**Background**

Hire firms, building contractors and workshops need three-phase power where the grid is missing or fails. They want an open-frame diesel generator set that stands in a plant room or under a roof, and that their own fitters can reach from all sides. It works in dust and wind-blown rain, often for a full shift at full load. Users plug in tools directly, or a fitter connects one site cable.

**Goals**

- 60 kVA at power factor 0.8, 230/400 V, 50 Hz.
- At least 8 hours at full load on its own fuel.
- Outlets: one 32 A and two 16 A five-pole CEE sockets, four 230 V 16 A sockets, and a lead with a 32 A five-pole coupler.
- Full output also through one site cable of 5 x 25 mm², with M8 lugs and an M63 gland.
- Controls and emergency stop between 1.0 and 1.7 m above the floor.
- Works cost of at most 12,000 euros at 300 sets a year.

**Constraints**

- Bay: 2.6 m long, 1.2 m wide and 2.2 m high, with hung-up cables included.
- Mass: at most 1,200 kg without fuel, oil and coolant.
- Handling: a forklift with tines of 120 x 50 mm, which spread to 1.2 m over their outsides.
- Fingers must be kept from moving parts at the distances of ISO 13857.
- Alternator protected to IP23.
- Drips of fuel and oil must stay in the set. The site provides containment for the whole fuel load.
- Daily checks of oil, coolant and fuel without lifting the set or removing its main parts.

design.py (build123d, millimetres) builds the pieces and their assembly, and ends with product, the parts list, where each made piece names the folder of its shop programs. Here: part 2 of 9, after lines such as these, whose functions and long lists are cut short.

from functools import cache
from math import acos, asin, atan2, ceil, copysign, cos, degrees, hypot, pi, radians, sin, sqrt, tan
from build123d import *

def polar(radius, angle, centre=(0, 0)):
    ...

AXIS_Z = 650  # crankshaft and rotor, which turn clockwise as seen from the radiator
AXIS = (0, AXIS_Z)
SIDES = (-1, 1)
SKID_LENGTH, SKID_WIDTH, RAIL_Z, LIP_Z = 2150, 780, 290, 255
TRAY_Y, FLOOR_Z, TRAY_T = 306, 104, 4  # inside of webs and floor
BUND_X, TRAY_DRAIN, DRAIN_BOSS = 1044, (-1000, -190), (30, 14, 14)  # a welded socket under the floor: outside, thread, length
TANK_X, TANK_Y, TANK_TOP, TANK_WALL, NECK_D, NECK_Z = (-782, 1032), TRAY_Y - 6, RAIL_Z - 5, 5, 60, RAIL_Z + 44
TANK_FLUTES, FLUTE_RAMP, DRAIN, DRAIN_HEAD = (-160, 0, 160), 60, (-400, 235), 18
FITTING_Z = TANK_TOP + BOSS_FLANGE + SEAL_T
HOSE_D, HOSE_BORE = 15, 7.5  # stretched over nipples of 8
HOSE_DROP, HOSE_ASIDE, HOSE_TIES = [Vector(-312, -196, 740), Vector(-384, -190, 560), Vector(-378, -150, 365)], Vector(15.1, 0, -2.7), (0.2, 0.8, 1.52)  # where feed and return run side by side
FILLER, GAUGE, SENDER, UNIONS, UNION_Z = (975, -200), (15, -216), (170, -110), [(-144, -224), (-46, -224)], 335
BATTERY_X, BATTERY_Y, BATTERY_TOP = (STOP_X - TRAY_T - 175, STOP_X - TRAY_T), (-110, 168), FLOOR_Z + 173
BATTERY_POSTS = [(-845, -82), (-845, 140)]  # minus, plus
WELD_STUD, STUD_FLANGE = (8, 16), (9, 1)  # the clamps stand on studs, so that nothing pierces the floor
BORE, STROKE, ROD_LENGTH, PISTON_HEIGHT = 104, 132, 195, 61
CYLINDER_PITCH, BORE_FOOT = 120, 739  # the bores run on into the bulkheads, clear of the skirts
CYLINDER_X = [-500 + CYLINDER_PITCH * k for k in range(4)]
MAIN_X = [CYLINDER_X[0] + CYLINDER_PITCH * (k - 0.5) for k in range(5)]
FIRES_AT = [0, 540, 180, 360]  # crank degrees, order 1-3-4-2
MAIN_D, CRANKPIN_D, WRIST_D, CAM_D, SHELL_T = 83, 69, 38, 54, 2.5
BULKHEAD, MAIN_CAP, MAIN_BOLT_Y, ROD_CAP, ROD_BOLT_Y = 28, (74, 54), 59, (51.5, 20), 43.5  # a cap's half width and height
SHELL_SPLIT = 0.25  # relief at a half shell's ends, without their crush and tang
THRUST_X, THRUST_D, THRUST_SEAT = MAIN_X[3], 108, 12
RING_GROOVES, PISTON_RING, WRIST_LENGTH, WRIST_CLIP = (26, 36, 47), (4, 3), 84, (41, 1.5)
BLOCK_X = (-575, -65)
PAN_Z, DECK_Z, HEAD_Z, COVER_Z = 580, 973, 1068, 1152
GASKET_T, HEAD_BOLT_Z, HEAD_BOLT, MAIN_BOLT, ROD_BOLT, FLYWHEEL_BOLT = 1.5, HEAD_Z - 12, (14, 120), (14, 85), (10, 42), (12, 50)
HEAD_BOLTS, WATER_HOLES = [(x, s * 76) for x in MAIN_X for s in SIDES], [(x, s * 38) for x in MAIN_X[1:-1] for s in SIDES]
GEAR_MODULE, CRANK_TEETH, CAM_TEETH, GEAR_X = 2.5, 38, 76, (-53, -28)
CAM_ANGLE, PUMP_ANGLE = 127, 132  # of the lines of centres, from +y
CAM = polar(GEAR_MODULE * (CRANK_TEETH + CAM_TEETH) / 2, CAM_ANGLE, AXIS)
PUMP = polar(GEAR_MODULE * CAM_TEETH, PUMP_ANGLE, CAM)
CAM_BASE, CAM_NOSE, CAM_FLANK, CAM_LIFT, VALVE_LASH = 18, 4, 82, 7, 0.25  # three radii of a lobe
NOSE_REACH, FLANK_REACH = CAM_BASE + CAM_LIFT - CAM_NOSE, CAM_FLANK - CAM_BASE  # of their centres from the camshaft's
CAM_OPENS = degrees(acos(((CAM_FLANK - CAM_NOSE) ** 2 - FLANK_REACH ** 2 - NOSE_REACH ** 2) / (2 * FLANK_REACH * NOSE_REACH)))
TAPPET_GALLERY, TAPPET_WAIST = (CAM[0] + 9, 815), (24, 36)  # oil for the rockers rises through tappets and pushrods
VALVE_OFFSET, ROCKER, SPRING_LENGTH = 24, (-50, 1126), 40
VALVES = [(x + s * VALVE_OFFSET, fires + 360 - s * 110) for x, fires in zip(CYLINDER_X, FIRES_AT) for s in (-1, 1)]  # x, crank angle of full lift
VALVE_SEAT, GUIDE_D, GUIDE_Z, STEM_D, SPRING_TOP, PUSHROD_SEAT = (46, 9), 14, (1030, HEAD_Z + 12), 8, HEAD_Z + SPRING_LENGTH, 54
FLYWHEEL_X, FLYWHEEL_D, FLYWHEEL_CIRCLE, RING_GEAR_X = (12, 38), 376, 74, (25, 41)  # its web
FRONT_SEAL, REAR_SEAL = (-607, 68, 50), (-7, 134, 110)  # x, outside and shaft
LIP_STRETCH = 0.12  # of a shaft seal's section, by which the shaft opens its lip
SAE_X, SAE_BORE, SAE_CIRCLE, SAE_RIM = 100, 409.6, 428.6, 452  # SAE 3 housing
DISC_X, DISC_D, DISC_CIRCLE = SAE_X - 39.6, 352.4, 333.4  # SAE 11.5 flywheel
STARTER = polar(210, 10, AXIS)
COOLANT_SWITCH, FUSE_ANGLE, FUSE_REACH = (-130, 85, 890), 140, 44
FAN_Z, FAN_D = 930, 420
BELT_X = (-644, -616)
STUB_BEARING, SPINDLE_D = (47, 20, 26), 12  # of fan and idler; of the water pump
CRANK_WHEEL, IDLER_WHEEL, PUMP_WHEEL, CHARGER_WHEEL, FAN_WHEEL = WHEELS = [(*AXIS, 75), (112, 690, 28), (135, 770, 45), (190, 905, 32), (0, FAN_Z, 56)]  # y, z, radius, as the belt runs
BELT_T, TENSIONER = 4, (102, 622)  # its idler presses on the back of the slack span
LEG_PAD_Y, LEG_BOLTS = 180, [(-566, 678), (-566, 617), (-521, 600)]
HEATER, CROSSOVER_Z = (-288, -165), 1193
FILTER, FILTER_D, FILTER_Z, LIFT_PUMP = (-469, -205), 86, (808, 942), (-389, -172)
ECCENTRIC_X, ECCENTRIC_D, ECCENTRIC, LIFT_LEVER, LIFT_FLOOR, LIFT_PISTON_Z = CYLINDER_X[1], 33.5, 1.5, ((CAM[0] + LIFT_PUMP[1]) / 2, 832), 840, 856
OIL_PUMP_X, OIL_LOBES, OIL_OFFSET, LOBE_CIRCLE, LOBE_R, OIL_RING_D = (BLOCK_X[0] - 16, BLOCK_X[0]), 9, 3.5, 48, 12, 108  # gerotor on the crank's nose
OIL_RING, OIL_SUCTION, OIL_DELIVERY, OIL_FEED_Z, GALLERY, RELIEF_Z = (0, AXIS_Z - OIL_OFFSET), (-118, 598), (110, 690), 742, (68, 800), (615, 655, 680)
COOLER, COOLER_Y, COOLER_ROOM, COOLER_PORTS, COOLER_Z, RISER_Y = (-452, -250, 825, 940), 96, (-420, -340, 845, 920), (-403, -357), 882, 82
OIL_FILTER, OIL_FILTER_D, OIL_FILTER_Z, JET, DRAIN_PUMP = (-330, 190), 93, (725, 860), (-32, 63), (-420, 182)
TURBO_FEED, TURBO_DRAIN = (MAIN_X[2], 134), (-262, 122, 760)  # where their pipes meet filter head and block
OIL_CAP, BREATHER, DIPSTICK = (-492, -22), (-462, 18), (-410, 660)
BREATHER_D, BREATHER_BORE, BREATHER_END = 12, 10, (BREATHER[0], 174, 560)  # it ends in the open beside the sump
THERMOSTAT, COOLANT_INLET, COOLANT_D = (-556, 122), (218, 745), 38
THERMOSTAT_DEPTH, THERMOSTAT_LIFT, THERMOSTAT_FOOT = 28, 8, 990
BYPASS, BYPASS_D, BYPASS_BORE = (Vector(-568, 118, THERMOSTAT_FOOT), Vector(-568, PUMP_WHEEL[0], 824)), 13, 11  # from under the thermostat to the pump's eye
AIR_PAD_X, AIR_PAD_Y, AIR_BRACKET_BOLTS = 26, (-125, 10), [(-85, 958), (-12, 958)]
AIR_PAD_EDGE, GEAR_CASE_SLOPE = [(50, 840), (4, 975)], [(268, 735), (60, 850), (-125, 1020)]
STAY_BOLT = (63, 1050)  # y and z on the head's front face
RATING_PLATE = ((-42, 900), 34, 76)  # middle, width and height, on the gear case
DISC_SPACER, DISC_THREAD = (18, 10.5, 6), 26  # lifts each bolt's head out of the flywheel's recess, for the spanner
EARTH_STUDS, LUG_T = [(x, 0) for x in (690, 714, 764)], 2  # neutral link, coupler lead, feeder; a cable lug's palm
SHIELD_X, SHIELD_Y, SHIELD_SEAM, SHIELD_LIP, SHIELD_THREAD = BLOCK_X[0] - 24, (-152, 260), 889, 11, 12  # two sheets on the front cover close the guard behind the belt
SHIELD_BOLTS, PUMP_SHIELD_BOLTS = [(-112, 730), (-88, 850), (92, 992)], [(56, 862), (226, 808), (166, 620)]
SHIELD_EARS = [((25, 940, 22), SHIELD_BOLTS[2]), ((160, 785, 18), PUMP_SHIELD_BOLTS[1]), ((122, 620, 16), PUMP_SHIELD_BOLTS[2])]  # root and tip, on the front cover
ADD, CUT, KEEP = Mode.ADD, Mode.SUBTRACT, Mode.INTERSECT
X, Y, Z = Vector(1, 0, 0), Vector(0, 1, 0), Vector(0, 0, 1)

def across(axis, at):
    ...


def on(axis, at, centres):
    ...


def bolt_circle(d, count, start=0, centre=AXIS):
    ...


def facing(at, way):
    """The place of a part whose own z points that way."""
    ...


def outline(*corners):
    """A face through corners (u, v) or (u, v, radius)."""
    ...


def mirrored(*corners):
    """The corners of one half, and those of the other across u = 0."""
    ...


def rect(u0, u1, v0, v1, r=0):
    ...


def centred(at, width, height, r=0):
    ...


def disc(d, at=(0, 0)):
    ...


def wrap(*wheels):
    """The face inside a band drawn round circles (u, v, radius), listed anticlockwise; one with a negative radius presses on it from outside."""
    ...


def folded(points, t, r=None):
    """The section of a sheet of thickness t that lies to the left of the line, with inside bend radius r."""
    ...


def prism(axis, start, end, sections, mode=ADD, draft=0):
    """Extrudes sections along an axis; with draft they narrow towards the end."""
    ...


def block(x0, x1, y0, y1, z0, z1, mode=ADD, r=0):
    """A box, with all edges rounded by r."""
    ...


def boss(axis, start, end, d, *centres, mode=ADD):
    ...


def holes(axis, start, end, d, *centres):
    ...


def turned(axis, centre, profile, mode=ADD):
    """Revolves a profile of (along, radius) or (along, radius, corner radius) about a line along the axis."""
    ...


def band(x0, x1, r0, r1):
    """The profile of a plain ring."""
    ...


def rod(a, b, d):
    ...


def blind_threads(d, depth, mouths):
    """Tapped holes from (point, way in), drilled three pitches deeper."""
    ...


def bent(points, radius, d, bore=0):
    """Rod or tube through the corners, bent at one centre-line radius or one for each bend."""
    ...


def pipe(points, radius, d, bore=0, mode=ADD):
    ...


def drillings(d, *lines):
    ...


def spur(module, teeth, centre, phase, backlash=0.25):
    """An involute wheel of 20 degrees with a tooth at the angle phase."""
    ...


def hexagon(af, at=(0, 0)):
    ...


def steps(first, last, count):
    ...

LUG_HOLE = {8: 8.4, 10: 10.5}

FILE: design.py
def make_drain_tube():  # water and sludge are pumped off the floor through it, 13 below the fuel's pick-up
    foot, top = FLOOR_Z + TANK_WALL + 2, FITTING_Z + DRAIN_HEAD
    with BuildPart() as part:
        boss("Z", foot, FITTING_Z, 10, DRAIN)
        boss("Z", FITTING_Z - 12, FITTING_Z, 14, DRAIN)
        prism("Z", FITTING_Z, top, hexagon(22, DRAIN))
        holes("Z", foot, top, 8, DRAIN)
        holes("Z", top - 14, top, 14, DRAIN)
    return part.part


def plug_seats():
    """On the tank's pump-out tube and under the tray."""
    return [Pos(*DRAIN, FITTING_Z + DRAIN_HEAD), facing((*TRAY_DRAIN, FLOOR_Z - TRAY_T - DRAIN_BOSS[2]), -Z)]


def make_drain_plug():
    with BuildPart() as part:
        turned("Z", (0, 0), [(-12, 0), (-12, 7), (0, 7), (0, 10), (3, 10), (3, 0)])
        prism("Z", 3, 9, hexagon(13))
    return part.part


def make_filler_cap():
    with BuildPart() as part:
        turned("Z", FILLER, [(RAIL_Z + 24, NECK_D / 2), (RAIL_Z + 24, 39), (RAIL_Z + 54, 39, 6), (RAIL_Z + 57, 0), (NECK_Z, 0), (NECK_Z, NECK_D / 2)])
        holes("Z", RAIL_Z, RAIL_Z + 60, 10, *bolt_circle(84, 12, centre=FILLER))
        block(FILLER[0] + 32, FILLER[0] + 58, FILLER[1] - 14, FILLER[1] + 14, RAIL_Z + 40, RAIL_Z + 48, r=2)  # padlock tab
        holes("Z", RAIL_Z, RAIL_Z + 60, 2, FILLER)  # breather
    return part.part


def make_fuel_gauge():
    with BuildPart() as part:
        turned("Z", GAUGE, [(125, 0), (125, 16), (160, 16), (160, 4), (FITTING_Z - 12, 4), (FITTING_Z - 12, 21), (FITTING_Z, 21), (FITTING_Z, 34), (FITTING_Z + 7, 34, 3), (FITTING_Z + 7, 22), (FITTING_Z + 4, 21), (FITTING_Z + 4, 0)])
        block(GAUGE[0] - 3, GAUGE[0] + 17, GAUGE[1] - 1.5, GAUGE[1] + 1.5, FITTING_Z + 4, FITTING_Z + 6)
    return part.part


def make_level_sender():
    with BuildPart() as part:
        turned("Z", SENDER, [(120, 0), (120, 8), (FITTING_Z - 12, 8), (FITTING_Z - 12, 21), (FITTING_Z, 21), (FITTING_Z, 25), (FITTING_Z + 4, 25), (FITTING_Z + 4, 10), (FITTING_Z + 30, 10), (FITTING_Z + 30, 0)])
    return part.part


@cache
def make_tank_union():
    route = [(0, 0, FLOOR_Z + 20), (0, 0, UNION_Z), (-42, 0, UNION_Z)]
    with BuildPart() as part:
        pipe(route, 16, 8)
        boss("Z", FITTING_Z - 12, FITTING_Z, 14)
        prism("Z", FITTING_Z, FITTING_Z + 12, hexagon(19))
        pipe(route, 16, 6, mode=CUT)
    return part.part


def along_hoses(share):
    """The feed hose's cross section at that share of its two straights; x points to the return hose."""
    a, b = HOSE_DROP[int(share):int(share) + 2]
    return Plane(origin=a + (b - a) * (share % 1), x_dir=(b - a).cross(HOSE_ASIDE).cross(b - a), z_dir=b - a)


def make_feed_hose():
    (x, y), (u, v) = LIFT_PUMP, UNIONS[0]
    with BuildPart() as part:
        pipe([(x + 18, y - 18, 894), (x + 56, y - 56, 894), *HOSE_DROP, (-250, v, UNION_Z), (u - 24, v, UNION_Z)], [28, 120, 150, 80, 80], HOSE_D, HOSE_BORE)
    return part.part


def make_return_hose():
    start, way, (u, v) = Vector(-216, PUMP[0] - 58, PUMP[1] + 60), Vector(-1, 0, -9).normalized(), UNIONS[1]
    with BuildPart() as part:
        pipe([start - way * 14, start + way * 60, *[p + HOSE_ASIDE for p in (*HOSE_DROP[:2], along_hoses(1.92).origin)], (-190, -165, 352), (-122, v, UNION_Z), (u - 24, v, UNION_Z)], [100, 120, 150, 70, 80, 50], HOSE_D, HOSE_BORE)
    return part.part


@cache
def make_hose_tie():
    def loop(t):
        return wrap((0, 0, HOSE_D / 2 + t), (HOSE_D, 0, HOSE_D / 2 + t))

    with BuildPart() as part:
        prism("Z", -1.8, 1.8, loop(1.2) - loop(0))
        block(1.5 * HOSE_D + 0.5, 1.5 * HOSE_D + 5, -3, 3, -3, 3)
    return part.part


def fuel_clips():
    """Where the fuel hoses lie on their nipples."""
    way = Vector(-1, 0, -9).normalized()
    seats = [*[((u - 33, v, UNION_Z), Z, X) for u, v in UNIONS], ((LIFT_PUMP[0] + 24, LIFT_PUMP[1] - 24, 894), Z, X - Y), (Vector(-216, PUMP[0] - 58, PUMP[1] + 60) - way * 7, -Y, way)]
    return [Plane(origin=at, x_dir=screw, z_dir=along).location for at, screw, along in seats]


def make_battery():
    (x0, x1), (y0, y1) = BATTERY_X, BATTERY_Y
    with BuildPart() as part:
        prism("Z", FLOOR_Z, BATTERY_TOP, rect(x0 + 8, x1 - 8, y0 + 8, y1 - 8, 6))
        block(x0, x1, y0, y1, FLOOR_Z, FLOOR_Z + 19, r=2)  # hold-down ledge
        block(x0, x1, y0, y1, BATTERY_TOP - 24, BATTERY_TOP, r=3)
        block(x0, x1 - 75, y0, y1, BATTERY_TOP - 10, BATTERY_TOP + 17, r=4)
        holes("Z", BATTERY_TOP + 15, BATTERY_TOP + 17, 22, *[(x0 + 60, y) for y in steps(y0 + 30, y1 - 30, 6)])
        for post, d in zip(BATTERY_POSTS, (17.9, 19.5)):  # posts tapered 1 in 9
            turned("Z", post, [(BATTERY_TOP, 0), (BATTERY_TOP, d / 2), (BATTERY_TOP + 17, (d - 17 / 9) / 2), (BATTERY_TOP + 17, 0)])
    return part.part


@cache
def make_post_clamp(d):
    with BuildPart() as part:
        prism("Z", 2, 14, wrap((0, 0, 15), (28, 0, 11)))
        boss("Z", 14, 28, 10, (28, 0))
        boss("Y", -18, 18, 8, (-16, 8))
        turned("Z", (0, 0), [(0, 0), (0, d / 2), (17, (d - 17 / 9) / 2), (17, 0)], CUT)
    return part.part


@cache
def make_battery_clamp():
    with BuildPart() as part:
        prism("X", -40, 40, folded([(-16, 0), (23, 0), (23, 19), (30, 19)], 2))
        holes("Z", 0, 2, STUD_FLANGE[0] + 0.5)
    return part.part


@cache
def make_weld_stud():
    with BuildPart() as part:
        boss("Z", 0, WELD_STUD[1], WELD_STUD[0])
        boss("Z", 0, STUD_FLANGE[1], STUD_FLANGE[0])
    return part.part


# ---------------------------------------------------------------- Engine, bought as one unit


def wrist_z(k):
    return AXIS_Z + ROD_LENGTH + STROKE / 2 * cos(radians(FIRES_AT[k]))


def on_crankpin(k, angle=0):
    return Pos(CYLINDER_X[k], 0, wrist_z(k) - ROD_LENGTH) * Rot(angle, 0, 0)


def tappet_lift(peak):
    """A flat tappet rides on the base circle, a flank or the nose."""
    turn = abs((peak / 2 + 180) % 360 - 180)
    if turn > nose_angle():
        return FLANK_REACH * (1 - cos(radians(max(0, CAM_OPENS - turn))))
    return NOSE_REACH * cos(radians(turn)) + CAM_NOSE - CAM_BASE


def nose_angle():
    u, v = polar(FLANK_REACH, CAM_OPENS, (NOSE_REACH, 0))
    return degrees(atan2(v, u))


def cam_lobe():
    """Base circle, two curved flanks and the nose, all tangent."""
    arcs = [(CAM_NOSE, (NOSE_REACH, 0), -nose_angle(), nose_angle()), (CAM_FLANK, polar(-FLANK_REACH, CAM_OPENS), nose_angle(), CAM_OPENS),
            (CAM_BASE, (0, 0), CAM_OPENS, 360 - CAM_OPENS), (CAM_FLANK, polar(-FLANK_REACH, -CAM_OPENS), -CAM_OPENS, -nose_angle())]
    return Face(Wire([Edge.make_three_point_arc(*(polar(r, t, centre) for t in steps(a, b, 3))) for r, centre, a, b in arcs]))


def rocker_angle(lift):
    return degrees(asin(lift / (ROCKER[0] - CAM[0])))


def valve_lift(lift):
    return max(0, lift * ROCKER[0] / (CAM[0] - ROCKER[0]) - VALVE_LASH)


def deck_openings():
    return [*[disc(HEAD_BOLT[0], p) for p in HEAD_BOLTS], *[disc(12, p) for p in WATER_HOLES], *[disc(18, (x, CAM[0])) for x, _ in VALVES]]


def block_outside():
    (x0, x1), deck = BLOCK_X, DECK_Z - GASKET_T
    spare_pads = [(-490, 690), (-205, 690), (-205, 735), (-110, 690), (-110, 630)]
    prism("X", x0, x1, outline((-162, PAN_Z), (162, PAN_Z), (162, 596), (148, 596), (148, 700, 40), (85, 800, 30), (85, 945), (100, 955), (100, deck), (-125, deck), (-125, 950),
                               (-116, 940), (-116, 830, 20), (-138, 795, 30), (-148, 700, 60), (-148, 596), (-162, 596)))
    for x in MAIN_X[1:-1]:  # ribs over the bulkheads
        prism("X", x - 7, x + 7, outline((-160, 590), (155, 590), (155, 705, 40), (96, 810, 30), (96, 950), (-124, 950), (-124, 835, 20), (-146, 800, 30), (-158, 700, 60)))
    boss("X", x0 + 20, x1, 13, (-143, 742), (-143, 756))  # beads
    for s in SIDES:
        prism("Y", s * 138, s * LEG_PAD_Y, outline((-582, 584, 8), (-504, 584, 8), (-504, 620, 8), (-550, 694, 8), (-582, 694, 8)))
    boss("Y", -168, -130, 30, *spare_pads)
    boss("Y", -156, -130, 56, (-285, 700), DIPSTICK)
    block(LIFT_PUMP[0] - 32, LIFT_PUMP[0] + 32, -138, -110, 815, 875)
    boss("X", x0, -520, 100, PUMP_WHEEL[:2])  # volute of the water pump
    prism("Y", 80, COOLER_Y, rect(*COOLER, 14))
    boss("Z", 925, deck, 26, *HEAD_BOLTS[1::2])
    boss("Y", 90, TURBO_DRAIN[1], 28, TURBO_DRAIN[::2])
    holes("Y", -168, -150, 12, *spare_pads)
    drillings(12, *[(p, p - Y * 26 * s) for s in SIDES for p in on("Y", s * LEG_PAD_Y, LEG_BOLTS)])
    holes("Y", -156, -151, 42, (-285, 700))  # core plug


def block_water_ways():  # inlet, pump, jacket and the oil cooler's room
    x0, x1 = BLOCK_X
    inlet, outlet = [(-520, 110, COOLANT_INLET[1]), (-520, *COOLANT_INLET), (-600, *COOLANT_INLET)], [(x0, 113, 791), (x0 + 19, 113, 791), (x0 + 22, 46, 838)]
    add([bent(inlet, 30, COOLANT_D), rod(*outlet[1:], 28), rod(BYPASS[1], BYPASS[1] - Z * 10, BYPASS_D)])
    prism("Z", 825, DECK_Z - 16, rect(x0 + 7, x1 - 7, -70, 76, 20) - [disc(BORE + 18, (x, 0)) for x in CYLINDER_X] - [disc(25, p) for p in HEAD_BOLTS], CUT)
    add([bent([(-520, 135, COOLANT_INLET[1]), *inlet[1:]], 30, COOLANT_D - 8), bent(outlet, 12, 18), rod((-520, 146, 748), (x0 - 6, *PUMP_WHEEL[:2]), 24)], mode=CUT)
    prism("Y", 74, COOLER_Y, rect(*COOLER_ROOM, 10), CUT)
    drillings(BYPASS_BORE, (BYPASS[1], (BYPASS[1].X, *PUMP_WHEEL[:2])))


def block_oil_ways():  # pump, relief valve, cooler; filter, gallery, main and cam bearings, piston jets, tappets
    (x0, x1), (y, z), (front, second, middle) = BLOCK_X, OIL_DELIVERY, MAIN_X[:3]
    feed = [(front, y, z), (front, y, OIL_FEED_Z), (second, y, OIL_FEED_Z), (second, RISER_Y, 822), (second, RISER_Y, COOLER_Z), (second, COOLER_Y + 1, COOLER_Z)]
    filtered = [(middle, COOLER_Y + 1, COOLER_Z), (middle, RISER_Y, COOLER_Z), (middle, RISER_Y, 822), (middle, *GALLERY)]
    add([bent(feed, 8, 10), bent(filtered, 8, 10), rod((front, y, RELIEF_Z[0]), (front, y, z + 9), 14), rod((x0, y, z), (front, y, z), 12), rod((front, y, RELIEF_Z[1] + 12), (front + BULKHEAD, y, RELIEF_Z[1] + 12), 8),
         rod((x0, *OIL_SUCTION), (front + BULKHEAD, *OIL_SUCTION), 18), rod((x0 + 7, *GALLERY), (x1 - 7, *GALLERY), 12), rod(TURBO_DRAIN, Y * -55 + TURBO_DRAIN, 13),
         *[rod((x, *end), (x, *AXIS), 5) for x in MAIN_X for end in (GALLERY, CAM)], *[rod((x + JET[0], JET[1], 778), (x + JET[0], *GALLERY), 3) for x in CYLINDER_X]], mode=CUT)
    drillings(6, ((x0 + 30, *TAPPET_GALLERY), (x1 - 30, *TAPPET_GALLERY)))
    drillings(4, ((THRUST_X, *GALLERY), (THRUST_X, *TAPPET_GALLERY)))


def bearing_seat(x):
    """Bore of a main bearing, with the oil groove behind its shells and the recesses for thrust rings."""
    r, half = MAIN_D / 2 + SHELL_T, BULKHEAD / 2 + 1
    side = [(half, 0), (half, THRUST_D / 2), (THRUST_SEAT, THRUST_D / 2), (THRUST_SEAT, r), (3, r), (3, r + 2)]
    return Solid.revolve(Plane.XY.offset(AXIS_Z) * outline(*[(x + u, v) for u, v in mirrored(*side)]), 360, Axis((0, *AXIS), X))


def make_engine_block():
    (x0, x1), half, jet, suction = BLOCK_X, (CYLINDER_PITCH - BULKHEAD) / 2, piston_jet(), suction_pipe()
    bay = outline((-136, PAN_Z), (136, PAN_Z), (136, 690, 30), (70, 779), (-58, 779), (-58, 800), (-120, 800, 10), (-136, 700, 40))
    with BuildPart() as part:
        block_outside()
        block_water_ways()
        add([Solid.extrude(across("X", x - half) * bay, X * 2 * half) for x in CYLINDER_X], mode=CUT)
        block(x0, x1, -MAIN_CAP[0], MAIN_CAP[0], PAN_Z, AXIS_Z, CUT)
        prism("Z", 850, DECK_Z - 14, [rect(x - 40, x + 40, -106, -77) for x in CYLINDER_X], CUT)  # pushrod galleries
        block(ECCENTRIC_X - 5, ECCENTRIC_X + 5, -138, CAM[0] + 7, LIFT_LEVER[1] - 9, LIFT_LEVER[1] + 9, CUT)
        add([*map(bearing_seat, MAIN_X), rod((x0 + 5, *CAM), (x1, *CAM), CAM_D), *[rod((x, 0, BORE_FOOT), (x, 0, DECK_Z), BORE) for x in CYLINDER_X],
             *[rod((x, CAM[0], 795), (x, CAM[0], DECK_Z), 16) for x, _ in VALVES], *[rod((*p, 950), (*p, DECK_Z), 12) for p in WATER_HOLES],
             *[rod((*p, HEAD_BOLT_Z - HEAD_BOLT[1] - 3), (*p, DECK_Z), HEAD_BOLT[0]) for p in HEAD_BOLTS], *[rod(p, p + Z * (MAIN_BOLT[1] + 3), MAIN_BOLT[0]) for p in main_bolts()],
             rod((ECCENTRIC_X, *CAM), (ECCENTRIC_X, CAM[0], LIFT_LEVER[1]), 8), rod(*(on("Y", y, [DIPSTICK])[0] for y in (-156, -130)), 8)], mode=CUT)
        boss("X", ECCENTRIC_X - 5, ECCENTRIC_X + 5, 5.96, LIFT_LEVER)
        block_oil_ways()
        add([Pos(x, 0, 0) * jet for x in CYLINDER_X])
        add(suction)
    return part.part


def main_bolts():
    return on("Z", AXIS_Z - MAIN_CAP[1], [(x, s * MAIN_BOLT_Y) for x in MAIN_X for s in SIDES])


@cache
def make_flange_bolt(d, length):
    with BuildPart() as part:
        turned("Z", (0, 0), [(-length, 0), (-length, d / 2), (0, d / 2), (0, 0.8 * d), (0.2 * d, 0.8 * d), (0.2 * d, 0)])
        prism("Z", 0.2 * d, 0.8 * d, hexagon(1.25 * d))
    return part.part


@cache
def make_main_cap():
    half, high = MAIN_CAP
    with BuildPart() as part:
        prism("X", -BULKHEAD / 2, BULKHEAD / 2, outline(*mirrored((half, AXIS_Z), (half, AXIS_Z - high, 3), (44, AXIS_Z - high), (28, PAN_Z + 2, 20))))
        add(bearing_seat(0), mode=CUT)
        holes("Z", PAN_Z, AXIS_Z, MAIN_BOLT[0], *[(0, s * MAIN_BOLT_Y) for s in SIDES])
    return part.part


def half_ring(d, bore, relief=0):
    return (disc(d) - disc(bore)) & rect(-d, d, relief, d)


@cache
def make_shell(journal, width, oil_hole=0):
    with BuildPart() as part:
        prism("X", -width / 2, width / 2, half_ring(journal + 2 * SHELL_T, journal, SHELL_SPLIT))
        if oil_hole:
            holes("X", -3, 3, journal + 2)
            holes("Z", 0, journal, oil_hole)
    return part.part


@cache
def make_thrust_ring():
    with BuildPart() as part:
        prism("X", -SHELL_T / 2, SHELL_T / 2, half_ring(THRUST_D, MAIN_D + 2 * SHELL_T + 2, SHELL_SPLIT))
    return part.part


@cache
def make_shaft_seal(d, shaft, width=10):
    r, seat = d / 2, shaft / 2
    lip = seat - LIP_STRETCH * (r - seat)
    with BuildPart() as part:
        turned("Z", (0, 0), [(0, seat + 1), (0, r), (width, r), (width, r - 2), (2, r - 2), (2, seat + 3), (width - 2, seat + 3), (width - 2, lip), (width - 4, lip)])
    return part.part


def make_head_gasket():
    with BuildPart() as part:
        prism("Z", DECK_Z - GASKET_T, DECK_Z, rect(*BLOCK_X, -125, 100, 10) - [disc(BORE + 2, (x, 0)) for x in CYLINDER_X] - deck_openings())
    return part.part


def piston_jet():
    route = [(*JET, 779), (*JET, 760), (JET[0] + 3, JET[1] - 14, 772)]
    with BuildPart() as part:
        pipe(route, 4, 4)
        prism("Z", 774, 779, hexagon(10, JET))
        pipe(route, 4, 2, mode=CUT)
    return part.part


def injector_line(x):
    return Vector(x, 14, DECK_Z + 2), Vector(0, sin(radians(32)), cos(radians(32)))


def make_cylinder_head():
    (x0, x1), valves, injectors = BLOCK_X, [(x, 0) for x, _ in VALVES], [injector_line(x) for x in CYLINDER_X]
    eye = lifting_eye()
    with BuildPart() as part:
        prism("Z", DECK_Z, HEAD_Z, rect(x0, x1, -125, 100, 10))
        add(eye)
        block(-548, -205, -210, -110, 1008, HEAD_Z, r=6)  # intake manifold
        block(-230, -112, -164, -110, 1008, HEAD_Z - 3, r=6)
        prism("Z", HEAD_Z - 2, HEAD_Z + 6, [hexagon(13, (x, -197)) for x in (-535, -450, -365, -222)])
        prism("Z", THERMOSTAT_FOOT, HEAD_Z, wrap((*THERMOSTAT, 33), (-530, 88, 20)))
        prism("Z", 1016, HEAD_Z - 9, outline((-540, -202, 8), (-213, -202, 8), (-213, -157), (-120, -157, 8), (-120, -118, 8), (-540, -118, 8)), CUT)
        prism("Z", 1018, 1052, [outline((x - 38, -4), (x - 12, -4), (x + 12, -60, 20), (x + 12, -120), (x - 12, -120), (x - 12, -70, 20)) - disc(24, (x - VALVE_OFFSET, 0)) for x in CYLINDER_X], CUT)  # inlet ports
        prism("Z", 985, 1001, rect(x0 + 10, x1 - 10, -70, -28) + rect(x0 + 10, x1 - 10, 38, 90) - [disc(25, p) for p in HEAD_BOLTS], CUT)  # coolant rooms
        add([rod((*HEATER, 1050), (*HEATER, HEAD_Z), 54), rod((*THERMOSTAT, 1020), (*THERMOSTAT, HEAD_Z), 40), rod((-530, 80, 996), (*THERMOSTAT, 1030), 20), rod(BYPASS[0], BYPASS[0] + Z * 32, BYPASS_BORE),
             *[rod((x + VALVE_OFFSET, 0, 1020), (x + 28, 101, 1020), 29) for x in CYLINDER_X],  # exhaust ports
             *[rod((*p, DECK_Z), (*p, top), d) for p in valves for d, top in ((VALVE_SEAT[0], DECK_Z + VALVE_SEAT[1]), (36, 1039), (GUIDE_D, HEAD_Z))],
             *[rod(foot + way * start, foot + way * 140, d) for foot, way in injectors for d, start in ((7, -8), (17, 80 - GASKET_T))]], mode=CUT)
        add([*[rod((x, CAM[0], DECK_Z), (x, CAM[0], HEAD_Z), 18) for x, _ in VALVES], *[rod((*p, DECK_Z), (*p, 992), 12) for p in WATER_HOLES],
             *[rod((*p, z), (*p, HEAD_Z), d) for p in HEAD_BOLTS for d, z in ((HEAD_BOLT[0], DECK_Z), (24, HEAD_BOLT_Z))]], mode=CUT)
        holes("X", x0, x0 + 22, 8, *[(s * STAY_BOLT[0], STAY_BOLT[1]) for s in SIDES])
        for p in valves:  # seats and guides
            turned("Z", p, [(DECK_Z + z, r) for z, r in ((0, 22), (3, 22), (7, 18), (VALVE_SEAT[1], 18), (VALVE_SEAT[1], VALVE_SEAT[0] / 2), (0, VALVE_SEAT[0] / 2))])
        prism("Z", *GUIDE_Z, [(disc(GUIDE_D, p) - disc(STEM_D, p)).face() for p in valves])
        pipe([BYPASS[0], BYPASS[0] - Z * 125, BYPASS[1] + Z * 14, BYPASS[1]], 20, BYPASS_D, BYPASS_BORE)  # keeps the coolant moving while the thermostat is shut
    return part.part


def make_crankshaft():
    with BuildPart() as part:
        boss("X", -650, MAIN_X[0], 50, AXIS)
        turned("X", AXIS, [(MAIN_X[-1], 0), (MAIN_X[-1], 35), (-22, 35), (-22, 55), (FLYWHEEL_X[0], 55), (FLYWHEEL_X[0], 0)])
        for x in MAIN_X:
            boss("X", max(x - 17, BLOCK_X[0]), x + 17, MAIN_D - 0.08, AXIS)
        for s in SIDES:  # thrust collars
            boss("X", THRUST_X + s * (THRUST_SEAT + SHELL_T + 0.1), THRUST_X + s * 17, THRUST_D - 2, AXIS)
        for x, fires in zip(CYLINDER_X, FIRES_AT):
            up = round(cos(radians(fires)))
            pin = (0, AXIS_Z + up * STROKE / 2)
            web = wrap((*AXIS, 54), (*pin, 44)) + (disc(176, AXIS) & outline((0, AXIS_Z + up * 40), (130, AXIS_Z - up * 50), (0, AXIS_Z - up * 150), (-130, AXIS_Z - up * 50)))
            for s in SIDES:
                prism("X", x + s * 20, x + s * 43, web)
            boss("X", x - 20, x + 20, CRANKPIN_D - 0.08, pin)
        journals = [(Vector(main, *AXIS), Vector(x, 0, wrist_z(k) - ROD_LENGTH)) for k, (main, x) in enumerate(zip(MAIN_X, CYLINDER_X))]
        drillings(7, *[(p - Y * MAIN_D, p + Y * MAIN_D) for pair in journals for p in pair])  # oil from each main journal to its crankpin
        drillings(5, *journals)
        holes("X", FLYWHEEL_X[1] - FLYWHEEL_BOLT[1] - 3, FLYWHEEL_X[0], FLYWHEEL_BOLT[0], *bolt_circle(FLYWHEEL_CIRCLE, 8))
    return part.part


def big_end(high):
    """One half of a rod's big end, with the lugs for its bolts."""
    prism("X", -19.8, 19.8, half_ring(90, CRANKPIN_D))
    prism("Z", 0, high, centred((0, 0), 24, 2 * ROD_CAP[0], 8))
    holes("X", -20, 20, CRANKPIN_D + 2 * SHELL_T)
    holes("Z", 0, high, ROD_BOLT[0], *[(0, s * ROD_BOLT_Y) for s in SIDES])


@cache
def make_connecting_rod():
    with BuildPart() as part:
        prism("X", -12, 12, outline(*mirrored((24, 30), (16, 70, 60), (13, ROD_LENGTH))))
        for s in SIDES:  # I-section
            prism("X", s * 4, s * 12, wrap((0, 66, 9), (0, ROD_LENGTH - 42, 7)), CUT)
        big_end(ROD_BOLT[1] - ROD_CAP[1] + 2)
        boss("X", -16, 16, 56, (0, ROD_LENGTH))
        holes("X", -20, 20, WRIST_D, (0, ROD_LENGTH))  # in one with its pressed bush
        holes("Z", ROD_LENGTH, ROD_LENGTH + 30, 4)
    return part.part


@cache
def make_rod_cap():
    with BuildPart() as part:
        big_end(ROD_CAP[1])
        holes("Z", ROD_CAP[1], 45, 17, *[(0, s * ROD_BOLT_Y) for s in SIDES])
    return part.part


@cache
def make_piston():
    r, top, (deep, high) = BORE / 2 - 0.05, PISTON_HEIGHT, PISTON_RING
    land, root = r - 0.35, BORE / 2 - deep
    grooves = [p for z in RING_GROOVES for p in ((z, r if z == RING_GROOVES[0] else land), (z, root), (z + high, root), (z + high, land))]
    with BuildPart() as part:
        turned("Z", (0, 0), [(-36, 0), (-36, r), *grooves, (top, land), (top, 27), (top - 19, 29, 7), (top - 9, 0)])
        prism("Z", -36, 31, rect(-16.5, 16.5, -43, 43, 8), CUT)
        holes("Z", -36, -26, BORE - 10)
        holes("X", -r - 1, r + 1, WRIST_D)
        for s in SIDES:
            holes("X", s * WRIST_LENGTH / 2, s * (WRIST_LENGTH / 2 + WRIST_CLIP[1]), WRIST_CLIP[0])
    return part.part


@cache
def make_piston_ring(scraper):
    r, (deep, high) = BORE / 2 - 0.02, PISTON_RING
    with BuildPart() as part:
        turned("Z", (0, 0), band(0, high, BORE / 2 - deep, r))
        if scraper:
            turned("Z", (0, 0), band(0.7, high - 0.7, r - 1.5, r), CUT)
        block(-0.25, 0.25, 0, BORE, 0, high, CUT)
    return part.part


@cache
def make_wrist_clip():
    with BuildPart() as part:
        prism("Z", 0, WRIST_CLIP[1], disc(WRIST_CLIP[0]) - disc(WRIST_D - 4) - rect(0, WRIST_D, -4, 4))
    return part.part


@cache
def make_wrist_pin():
    with BuildPart() as part:
        turned("X", (0, 0), band(-WRIST_LENGTH / 2, WRIST_LENGTH / 2, 10, WRIST_D / 2 - 0.02))
    return part.part

def make_camshaft():
    with BuildPart() as part:
        boss("X", MAIN_X[0], GEAR_X[1], 30, CAM)
        for x in MAIN_X:
            boss("X", x - 9.9, x + 12, CAM_D - 0.08, CAM)
        boss("X", ECCENTRIC_X - 4, ECCENTRIC_X + 4, ECCENTRIC_D, (CAM[0] + ECCENTRIC, CAM[1]))  # works the lift pump
        for x, peak in VALVES:
            prism("X", x - 8, x + 8, Pos(*CAM) * Rot(0, 0, 90 + peak / 2) * cam_lobe())
    return part.part


def timing_gear(teeth, centre, phase, bore):
    with BuildPart() as part:
        prism("X", *GEAR_X, spur(GEAR_MODULE, teeth, centre, phase))
        if teeth == CAM_TEETH:
            turned("X", centre, [(GEAR_X[1], 30), (GEAR_X[1] - 12, 34), (GEAR_X[1] - 12, 76), (GEAR_X[1], 80)], CUT)
        holes("X", *GEAR_X, bore, centre)
    return part.part


def make_crank_gear():
    return timing_gear(CRANK_TEETH, AXIS, CAM_ANGLE, 70)


def make_cam_gear():
    return timing_gear(CAM_TEETH, CAM, CAM_ANGLE + 180 / CAM_TEETH, 30)


def make_pump_gear():
    return timing_gear(CAM_TEETH, PUMP, 2 * PUMP_ANGLE - CAM_ANGLE, 21.94)


@cache
def make_tappet():
    with BuildPart() as part:
        turned("Z", (0, 0), [(0, 0), (0, 18), (4, 18), (7, 7.97), (PUSHROD_SEAT + 8, 7.97), (PUSHROD_SEAT + 8, 4.5), (PUSHROD_SEAT, 4.5), (PUSHROD_SEAT, 0)])
        turned("Z", (0, 0), band(*TAPPET_WAIST, 7, 8), CUT)
        holes("Y", -8, 8, 2, (0, sum(TAPPET_WAIST) / 2))
        holes("Z", TAPPET_WAIST[0], PUSHROD_SEAT, 3)
    return part.part


@cache
def make_pushrod():
    top = ROCKER[1] - 6 - CAM[1] - CAM_BASE
    with BuildPart() as part:
        turned("Z", (0, 0), [(PUSHROD_SEAT, 1.5), (PUSHROD_SEAT, 4.5), (top - 14, 4.5), (top - 8, 7), (top, 7), (top, 0.5), (top - 3, 1.5)])
    return part.part


@cache
def make_rocker():
    adjuster = (0, CAM[0] - ROCKER[0])
    with BuildPart() as part:
        prism("X", -8, 8, outline((CAM[0] - ROCKER[0], -1), (0, -8), (-ROCKER[0], 0), (-ROCKER[0], 7), (0, 14), (CAM[0] - ROCKER[0], 5)))
        for y, d in ((CAM[0] - ROCKER[0], 12), (0, 26), (-ROCKER[0], 16)):
            boss("X", -8, 8, d, (y, 0))
        prism("Z", 4, 9, hexagon(11, adjuster))  # lock nut and screw that set the lash, in one with the rocker
        boss("Z", 9, 10.5, 7, adjuster)
        holes("X", -8, 8, 16)
        pipe([(*adjuster, -7), (*adjuster, 2), (0, 0, 2)], 2, 1, mode=CUT)  # oil from the pushrod to the pivot
    return part.part


@cache
def make_rocker_pedestal():
    with BuildPart() as part:
        prism("X", -15.9, 15.9, outline((ROCKER[0] - 18, HEAD_Z), (ROCKER[0] + 18, HEAD_Z), (ROCKER[0] + 13, ROCKER[1] + 14, 8), (ROCKER[0] - 13, ROCKER[1] + 14, 8)))
        boss("X", -36, 36, 15.94, ROCKER)
        for s in SIDES:
            boss("X", s * 32.1, s * 34, 22, ROCKER)
    return part.part


def collet_groove():
    r = STEM_D / 2 - 0.03
    return [(SPRING_TOP - 2, r), (SPRING_TOP - 2, r - 0.8), (SPRING_TOP + 1, r - 0.8), (SPRING_TOP + 1, r)]


@cache
def make_valve():
    r, top = STEM_D / 2 - 0.03, ROCKER[1] - 8 - VALVE_LASH
    with BuildPart() as part:
        turned("Z", (0, 0), [(DECK_Z + 1.5, 0), (DECK_Z + 1.5, 21), (DECK_Z + 3.9, 21), (DECK_Z + 6.9, 18), (DECK_Z + 11, r, 8), *collet_groove(), (top, r), (top, 0)])
    return part.part


@cache
def make_spring_retainer():  # in one with its two collets
    r = STEM_D / 2 - 0.03
    with BuildPart() as part:
        turned("Z", (0, 0), [(SPRING_TOP - 6, r), *collet_groove(), (SPRING_TOP + 3, r), (SPRING_TOP + 3, 15), (SPRING_TOP, 15), (SPRING_TOP, 11), (SPRING_TOP - 6, 8)])
    return part.part


@cache
def make_stem_seal():
    with BuildPart() as part:
        turned("Z", (0, 0), [(-6, GUIDE_D / 2), (-6, 9), (1, 9), (4, 5.5), (4, STEM_D / 2), (0, STEM_D / 2), (0, GUIDE_D / 2)])
    return part.part


@cache
def make_rocker_cover(filler=False):
    with BuildPart() as part:
        prism("Z", HEAD_Z, COVER_Z, rect(-53, 53, -106, 38, 16))
        fillet(part.edges().group_by(Axis.Z)[-1], 12)
        prism("Z", HEAD_Z, HEAD_Z + 7, rect(-55.5, 55.5, -109, 41, 18))
        boss("Z", COVER_Z, COVER_Z + 2, 22, (0, -72))
        prism("Z", COVER_Z + 2, COVER_Z + 6, hexagon(13, (0, -72)))
        prism("Z", HEAD_Z, COVER_Z - 7, rect(-48, 48, -101, 33, 12), CUT)
        for (x, y), d in [(OIL_CAP, 32), (BREATHER, BREATHER_BORE)] * filler:
            holes("Z", COVER_Z - 7, COVER_Z, d, (x - CYLINDER_X[0], y))
    return part.part


def make_oil_cap():
    with BuildPart() as part:
        turned("Z", OIL_CAP, [(COVER_Z - 6, 0), (COVER_Z - 6, 16), (COVER_Z, 16), (COVER_Z, 20), (1166, 20), (1166, 25), (1184, 25, 4), (1184, 0)])
        holes("Z", 1166, 1184, 8, *bolt_circle(54, 8, centre=OIL_CAP))
    return part.part


def make_breather_pipe():
    (x, y), side = BREATHER, BREATHER_END[1]
    route = [(x, y, COVER_Z), (x, y, 1190), (-514, y, 1190), (-514, 172, 1180), (-514, 172, 976), (x, 140, 976), (x, 140, 770), (x, side, 710), BREATHER_END]
    with BuildPart() as part:
        pipe(route, 22, BREATHER_D)
        prism("Y", 148, side, centred((x, 640), 8, 16))  # clip on the block
        pipe(route, 22, BREATHER_BORE, mode=CUT)
    return part.part


def make_sump():
    (x0, x1), top = BLOCK_X, PAN_Z - GASKET_T
    with BuildPart() as part:
        prism("Z", PAN_Z - 8, top, rect(x0, x1, -162, 162, 12))
        for t, mode in ((0, ADD), (2.5, CUT)):
            prism("X", x0 + 6 + t, x1 - 6 - t, outline(*mirrored((75 - t, 510 + t, 30), (141 - t, 545 + t, 20), (141 - t, top))), mode)
            block(x0 + 10 + t, -372 - t, -118 + t, 118 - t, 348 + t, PAN_Z - 2, mode, r=32 - t)
        prism("Z", PAN_Z - 14, PAN_Z - 8, [hexagon(13, (x, s * 152)) for x in steps(x0 + 90, x1 - 20, 6) for s in SIDES])
        prism("Y", 117, 124, hexagon(22, (DRAIN_PUMP[0], 395)))  # drain
        holes("Y", 110, 124, 10, (DRAIN_PUMP[0], 395))
    return part.part


def make_sump_gasket():
    x0, x1 = BLOCK_X
    with BuildPart() as part:
        prism("Z", PAN_Z - GASKET_T, PAN_Z, rect(x0, x1, -162, 162, 12) - rect(x0 + 8, x1 - 8, -138, 138, 4))
    return part.part


def suction_pipe():  # with its strainer
    face, strainer = MAIN_X[0] + BULKHEAD / 2, (-490, -40)
    x = face + 13
    route = [(face, *OIL_SUCTION), (x, *OIL_SUCTION), (x, OIL_SUCTION[0], 570), (x, -84, 515), (*strainer, 420), (*strainer, 378)]
    with BuildPart() as part:
        pipe(route, [12, 25, 25, 25], 20)
        turned("Z", strainer, [(362, 0), (362, 42), (372, 42), (384, 12), (384, 0)])
        turned("Z", strainer, [(363, 0), (363, 41), (371.5, 41), (382, 12), (382, 0)], CUT)
        pipe(route, [12, 25, 25, 25], 18, mode=CUT)
        prism("Z", 362, 363, [centred((strainer[0] + u, strainer[1]), 2, 56) for u in steps(-24, 24, 9)], CUT)
    return part.part


def make_drain_pump():  # empties the sump by hand
    x, y = DRAIN_PUMP
    with BuildPart() as part:
        turned("Z", DRAIN_PUMP, [(610, 0), (610, 10), (622, 17), (760, 17), (760, 0)])
        prism("Y", 148, y, [centred((x, z), 12, 16) for z in (635, 675)])
        boss("Y", y, y + 45, 13, (x, 742))
        turned("Z", DRAIN_PUMP, [(610, 0), (610, 5), (626, 5), (626, 15), (752, 15), (752, 4), (760, 4), (760, 0)], CUT)
        holes("Y", y, y + 42, 10, (x, 742))  # capped spout
        turned("Z", DRAIN_PUMP, [(626, 0), (626, 14.9), (636, 14.9), (636, 4), (778, 4), (778, 16), (792, 16, 5), (792, 0)])  # plunger
        pipe([(x, 124, 395), (x, 136, 395), (x, 136, 520), (x, y, 555), (x, y, 610)], [11, 30, 30], 13, 10)
    return part.part


def on_slope(x, a, b, share, aside=None):
    """A seat on the face that rises from a to b, with its own x up that face or aside."""
    a, b = Vector(x, *a), Vector(x, *b)
    return Plane(origin=a + (b - a) * share, x_dir=aside or b - a, z_dir=(b - a).cross(X))


TRUNK_CLIP, BRANCH_CLIP = 18, 10  # bores
LOOM_CLIPS = {"Trunk": (TRUNK_CLIP, on_slope(AIR_PAD_X / 2, *AIR_PAD_EDGE, 0.35)),  # bore and seat
              "Starter": (BRANCH_CLIP, on_slope(-28, *GEAR_CASE_SLOPE[:2], 0.7, -X)), "Pump": (BRANCH_CLIP, on_slope(-28, *GEAR_CASE_SLOPE[1:], 0.7, -X))}


def clip_threads(*names):
    return [(seat.origin, -seat.z_dir) for _, seat in map(LOOM_CLIPS.get, names)]


def gear_case_outline():
    return outline((-165, PAN_Z, 10), (175, PAN_Z, 10), (268, 650, 30), *[(*p, 40) for p in GEAR_CASE_SLOPE], (-270, 1020, 30), (-322, 950, 30), (-322, 850, 60), (-262, 655, 20), (-190, 640, 20))


def make_gear_case():
    with BuildPart() as part:
        prism("X", BLOCK_X[1], -15, gear_case_outline())
        extrude(Plane(origin=(-42, -300, 975), x_dir=X, z_dir=(0, -4, 3)) * hexagon(19), amount=11)  # plug over the pump's gear
        prism("Y", -322, -323, centred(*RATING_PLATE, 3))  # blank rating plate and its rivets
        boss("Y", -323, -324.5, 4, *[(RATING_PLATE[0][0], RATING_PLATE[0][1] + s * (RATING_PLATE[2] / 2 - 5)) for s in SIDES])
        for centre, d in ((AXIS, 120), (CAM, 206), (PUMP, 206)):
            holes("X", BLOCK_X[1] + 8, -15, d, centre)
        prism("X", BLOCK_X[1] + 8, -15, outline((-150, 595, 10), (160, 595, 10), (160, 775, 10), (50, 835, 10), (-300, 850, 10), (-250, 670, 10), (-170, 655, 10)), CUT)
        for centre, d in ((AXIS, 90), (CAM, 40), (PUMP, 50), (STARTER, 70)):
            holes("X", BLOCK_X[1], -15, d, centre)
        blind_threads(6, 11, clip_threads("Starter", "Pump"))
    return part.part


def make_flywheel_housing():
    pad_holes = [(x, z) for x in (24, 74) for z in (665, 728)]
    with BuildPart() as part:
        prism("X", -15, 22, wrap((*PUMP, 84), (-175, 760, 52)))  # bulge over the gears
        fillet(part.edges().group_by(Axis.X)[-1], 16)
        prism("X", -15, 0, gear_case_outline())
        prism("X", 0, 7, [hexagon(13, p) for p in ((-308, 945), (-308, 860), (-282, 770), (-254, 680), (-262, 1005), (-195, 1008), (-130, 1003))])
        turned("X", AXIS, [(-15, 0), (-15, 200), (10, 218), (84, 218), (84, SAE_RIM / 2), (SAE_X, SAE_RIM / 2), (SAE_X, 0)])
        prism("Y", -228, 228, rect(8, 90, 648, 745, 8))
        for z in (560, 600):
            block(0, 86, -216, 216, z, z + 9)
        prism("X", 0, AIR_PAD_X, outline((AIR_PAD_Y[0] + 20, 820), AIR_PAD_EDGE[0], (*AIR_PAD_EDGE[1], 14), (AIR_PAD_Y[0] + 20, AIR_PAD_EDGE[1][1], 14)))
        boss("X", -15, 52, 84, STARTER)
        holes("X", 5, SAE_X, SAE_BORE, AXIS)  # SAE 3 bore
        holes("X", -15, 5, REAR_SEAL[2] + 4, AXIS)
        holes("X", REAR_SEAL[0], 5, REAR_SEAL[1], AXIS)
        holes("X", -15, 46, 44, STARTER)
        holes("X", SAE_X - 22, SAE_X, 10, *sae_bolts())
        for s in SIDES:
            holes("Y", s * 228, s * 214, 12, *pad_holes)
            block(16, 82, s * 228, s * 222, 682, 711, CUT)
        holes("X", AIR_PAD_X - 22, AIR_PAD_X, 8, *AIR_BRACKET_BOLTS)
        blind_threads(6, 11, clip_threads("Trunk"))
    return part.part


def make_flywheel():
    (x0, x1), r = FLYWHEEL_X, FLYWHEEL_D / 2
    with BuildPart() as part:
        turned("X", AXIS, [(x0, 0), (x0, r - 8), (RING_GEAR_X[1], r - 8), (RING_GEAR_X[1], r), (DISC_X + 8, r), (DISC_X + 8, DISC_D / 2), (DISC_X, DISC_D / 2), (DISC_X, 150), (x1, 140), (x1, 0)])  # SAE 11.5 recess
        prism("X", *RING_GEAR_X, spur(3, 130, AXIS, 0) - disc(FLYWHEEL_D - 16, AXIS))  # ring gear
        holes("X", DISC_X - DISC_THREAD, DISC_X, 10, *disc_bolts())
        holes("X", x0, x1, FLYWHEEL_BOLT[0], *bolt_circle(FLYWHEEL_CIRCLE, 8))
    return part.part


def make_starter():
    with BuildPart() as part:
        turned("X", STARTER, [(-265, 0), (-265, 38), (-257, 46), (-80, 46), (-80, 50), (-65, 50), (-65, 35), (-18, 35), (-18, 9), (4, 9), (4, 0)])
        prism("X", 4, 22, spur(3, 10, STARTER, 0))
        boss("X", -205, -80, 54, (STARTER[0] + 8, STARTER[1] + 66))
        boss("X", -225, -205, 10, (STARTER[0] + 8, STARTER[1] + 76))
        boss("X", -285, -265, 10, STARTER)
    return part.part


def make_loom_fuse():  # sits on the starter's stud
    with BuildPart() as part:
        prism("Z", 0, LUG_T, wrap((0, 0, 10), (20, 0, 6)) - disc(LUG_HOLE[10]))
        block(16, FUSE_REACH, -7, 7, 0, 22, r=2)
    return part.part


def make_coolant_switch():
    with BuildPart() as part:
        prism("Z", 0, 9, hexagon(22))
        turned("Z", (0, 0), [(9, 0), (9, 8), (24, 8, 2), (24, 0)])
    return part.part


def make_front_cover():
    """Houses the oil pump and the water pump, and carries the fan."""
    x0, x1, pump = SHIELD_X, BLOCK_X[0], PUMP_WHEEL[:2]
    with BuildPart() as part:
        prism("X", x0, x1, outline((-134, PAN_Z), (130, PAN_Z), (130, 720, 20), (90, 800, 20), (45, 965, 15), (-45, 965, 15), (-120, 820, 30)))
        prism("X", FRONT_SEAL[0], x0, wrap((*OIL_SUCTION, 14), (*AXIS, 62), (*OIL_DELIVERY, 12), (*AXIS, 62)))
        turned("X", pump, [(x1, 0), (x1, 49), (x0 - 10, 49), (x0 - 10, 20), (-636, 20), (-636, 0)])
        boss("X", x0 - 10, x1, 76, FAN_WHEEL[:2])
        pulley_stub(FAN_WHEEL)
        prism("X", x0, x0 + SHIELD_THREAD, [wrap(root, (*tip, 10)) for root, tip in SHIELD_EARS])
        holes("X", x0, x0 + SHIELD_THREAD, 6, *SHIELD_BOLTS, *PUMP_SHIELD_BOLTS)
        holes("X", FRONT_SEAL[0], x1, FRONT_SEAL[2] + 0.2, AXIS)
        holes("X", FRONT_SEAL[0], FRONT_SEAL[0] + 10, FRONT_SEAL[1], AXIS)
        holes("X", *OIL_PUMP_X, OIL_RING_D, OIL_RING)
        for s, port, d in ((-1, OIL_SUCTION, 18), (1, OIL_DELIVERY, 12)):  # kidney ports in front of the rotors
            kidney = disc(92, AXIS) & rect(s * 16, s * 60, AXIS_Z - 50, AXIS_Z + 50)
            prism("X", FRONT_SEAL[0] + 4, OIL_PUMP_X[0], kidney + wrap((s * 40, AXIS_Z, d / 2), (*port, d / 2)) - disc(FRONT_SEAL[1] + 5, AXIS), CUT)
            holes("X", OIL_PUMP_X[0], x1, d, port)
        turned("X", pump, [(x1, 0), (x1, 41), (x0, 41), (x0, 15), (-636, 15), (-636, 0)], CUT)
    return part.part


def make_oil_rotor():
    def flank(angle):
        """Where a lobe of the ring touches it."""
        path = Vector(polar(LOBE_CIRCLE, 270 + angle)) + Vector(polar(OIL_OFFSET, 270 + OIL_LOBES * angle, AXIS))
        normal = Vector(polar(LOBE_CIRCLE, 270 + angle)) + Vector(polar(OIL_OFFSET * OIL_LOBES, 270 + OIL_LOBES * angle))
        return path - normal.normalized() * (LOBE_R + 0.12)

    step = 360 / (OIL_LOBES - 1) / 8
    with BuildPart() as part:
        prism("X", OIL_PUMP_X[0] + 0.05, OIL_PUMP_X[1] - 0.05, Face(Wire([Edge.make_three_point_arc(*(flank(step * (k + t)) for t in (0, 0.5, 1))) for k in range(round(360 / step))])))
        holes("X", *OIL_PUMP_X, FRONT_SEAL[2], AXIS)
    return part.part


def make_oil_ring():  # the oil pump's outer rotor lies below the crank, so its chambers grow over the suction port
    with BuildPart() as part:
        boss("X", OIL_PUMP_X[0] + 0.05, OIL_PUMP_X[1] - 0.05, OIL_RING_D - 0.1, OIL_RING)
        prism("X", *OIL_PUMP_X, disc(2 * (LOBE_CIRCLE - LOBE_R + 2 * OIL_OFFSET) + 1, OIL_RING) - [disc(2 * LOBE_R, p) for p in bolt_circle(2 * LOBE_CIRCLE, OIL_LOBES, 270, OIL_RING)], CUT)
    return part.part


def make_impeller():  # on its spindle
    back = BLOCK_X[0] - 22
    with BuildPart() as part:
        turned("X", (0, 0), [(back, 6), (back, 36), (back + 3, 36), (back + 3, 14), (back + 14, 10), (back + 14, 6)])
        boss("X", BELT_X[0] - 4, back + 14, SPINDLE_D)
        prism("X", back + 3, BLOCK_X[0] - 1, [Rot(0, 0, 60 * k) * outline((15, 3), (32, 15), (33.5, 12), (16.5, 0)) for k in range(6)])
    return part.part


def make_tensioner():  # its coil spring lies in the drum
    face, arm = BLOCK_X[0] - 24, BELT_X[0] - 6
    with BuildPart() as part:
        boss("X", arm, face, 44, TENSIONER)
        prism("X", arm - 10, arm, wrap((*IDLER_WHEEL[:2], 16), (*TENSIONER, 22)))
        prism("X", arm - 16, arm - 10, hexagon(16, TENSIONER))
        boss("X", arm, BELT_X[0], 28, IDLER_WHEEL[:2])
        pulley_stub(IDLER_WHEEL)
    return part.part


def pulley_stub(wheel):
    turned("X", wheel[:2], [(-608, 0), (-608, 14), (-611.9, 14), (-611.9, 9.97), (-638.1, 9.97), (-638.1, 14), (-644, 14), (-644, 0)])


def pulley_rim(wheel):
    x0, x1, r = *BELT_X, wheel[2]
    turned("X", wheel[:2], [(x0 - 4, 0), (x0 - 4, r + 3), (x0 - 1, r + 3), (x0 - 1, r), (x1 + 1, r), (x1 + 1, r + 3), (x1 + 4, r + 3), (x1 + 4, 0)])


def make_pulley(wheel, bore):
    with BuildPart() as part:
        pulley_rim(wheel)
        if wheel == FAN_WHEEL:
            boss("X", -745, BELT_X[0], 64, wheel[:2])
        if wheel == PUMP_WHEEL:  # dished over the pump's nose
            holes("X", -638, -610, 72, wheel[:2])
        else:
            holes("X", -745, -638, 30, wheel[:2])
        holes("X", -650, -610, bore, wheel[:2])
    return part.part


def make_belt():
    def loop(t):
        return wrap(*[(*wheel[:2], t - BELT_T - wheel[2] if wheel == IDLER_WHEEL else wheel[2] + t) for wheel in WHEELS])

    with BuildPart() as part:
        prism("X", *BELT_X, loop(BELT_T) - loop(0))
    return part.part


def make_fan():  # pushes the air out through the radiator
    blade = Solid.extrude(outline((-22, 55), (22, 55), (46, FAN_D / 2 - 3, 18), (-46, FAN_D / 2 - 3, 18)), (0, 0, 4))
    with BuildPart() as part:
        boss("X", -785, -745, 140, (0, FAN_Z))
        add([Pos(-765, 0, FAN_Z) * Rot(360 * k / 7, 0, 0) * Rot(0, -60, 0) * Pos(0, 0, -2) * blade for k in range(7)])
        holes("X", -785, -751, 126, (0, FAN_Z))
    return part.part


def make_charger():
    y, z, _ = CHARGER_WHEEL
    with BuildPart() as part:
        turned("X", (y, z), [(-608, 0), (-608, 46), (-598, 56), (-570, 56), (-570, 60), (-530, 60), (-530, 56), (-480, 56), (-470, 46), (-470, 0)])
        block(-560, -500, 85, y, z - 20, z + 20)
        pulley_stub(CHARGER_WHEEL)
        boss("X", -470, -452, 8, (y + 20, z))
        holes("X", -478, -470, 10, *bolt_circle(70, 8, 22.5, (y, z)))
    return part.part


def make_oil_cooler():  # cover of the plate stack, with the filter's head
    plates = cooler_plates()
    (x, y), seat, back, (inlet, outlet) = OIL_FILTER, OIL_FILTER_Z[1], COOLER_Y + 26, COOLER_PORTS
    duct = [(u, v, COOLER_Z) for u, v in ((MAIN_X[1], COOLER_Y), (MAIN_X[1], back + 6), (inlet, back + 6), (inlet, back - 7))]
    with BuildPart() as part:
        prism("Y", COOLER_Y, back, rect(*COOLER, 14))
        pipe(duct, 11, 18)
        block(x - 40, x + 40, back, y, seat + 5, seat + 40)
        boss("Z", seat, seat + 40, OIL_FILTER_D + 3, OIL_FILTER)
        boss("Z", seat + 40, seat + 75, 24, OIL_FILTER)  # oil pressure switch
        prism("Y", COOLER_Y, back - 6, rect(*COOLER_ROOM, 10), CUT)
        add(plates)
        filter_ports(OIL_FILTER, seat, 32)
        add([bent(duct, 11, 10), bent([(outlet, back - 7, COOLER_Z), (outlet, y - 20, COOLER_Z), (outlet, y - 20, seat + 2)], 8, 10),
             rod((MAIN_X[2], COOLER_Y, COOLER_Z), (MAIN_X[2], y + 2, COOLER_Z), 10), rod((*TURBO_FEED, COOLER_Z), (*TURBO_FEED, seat + 40), 5)], mode=CUT)
    return part.part
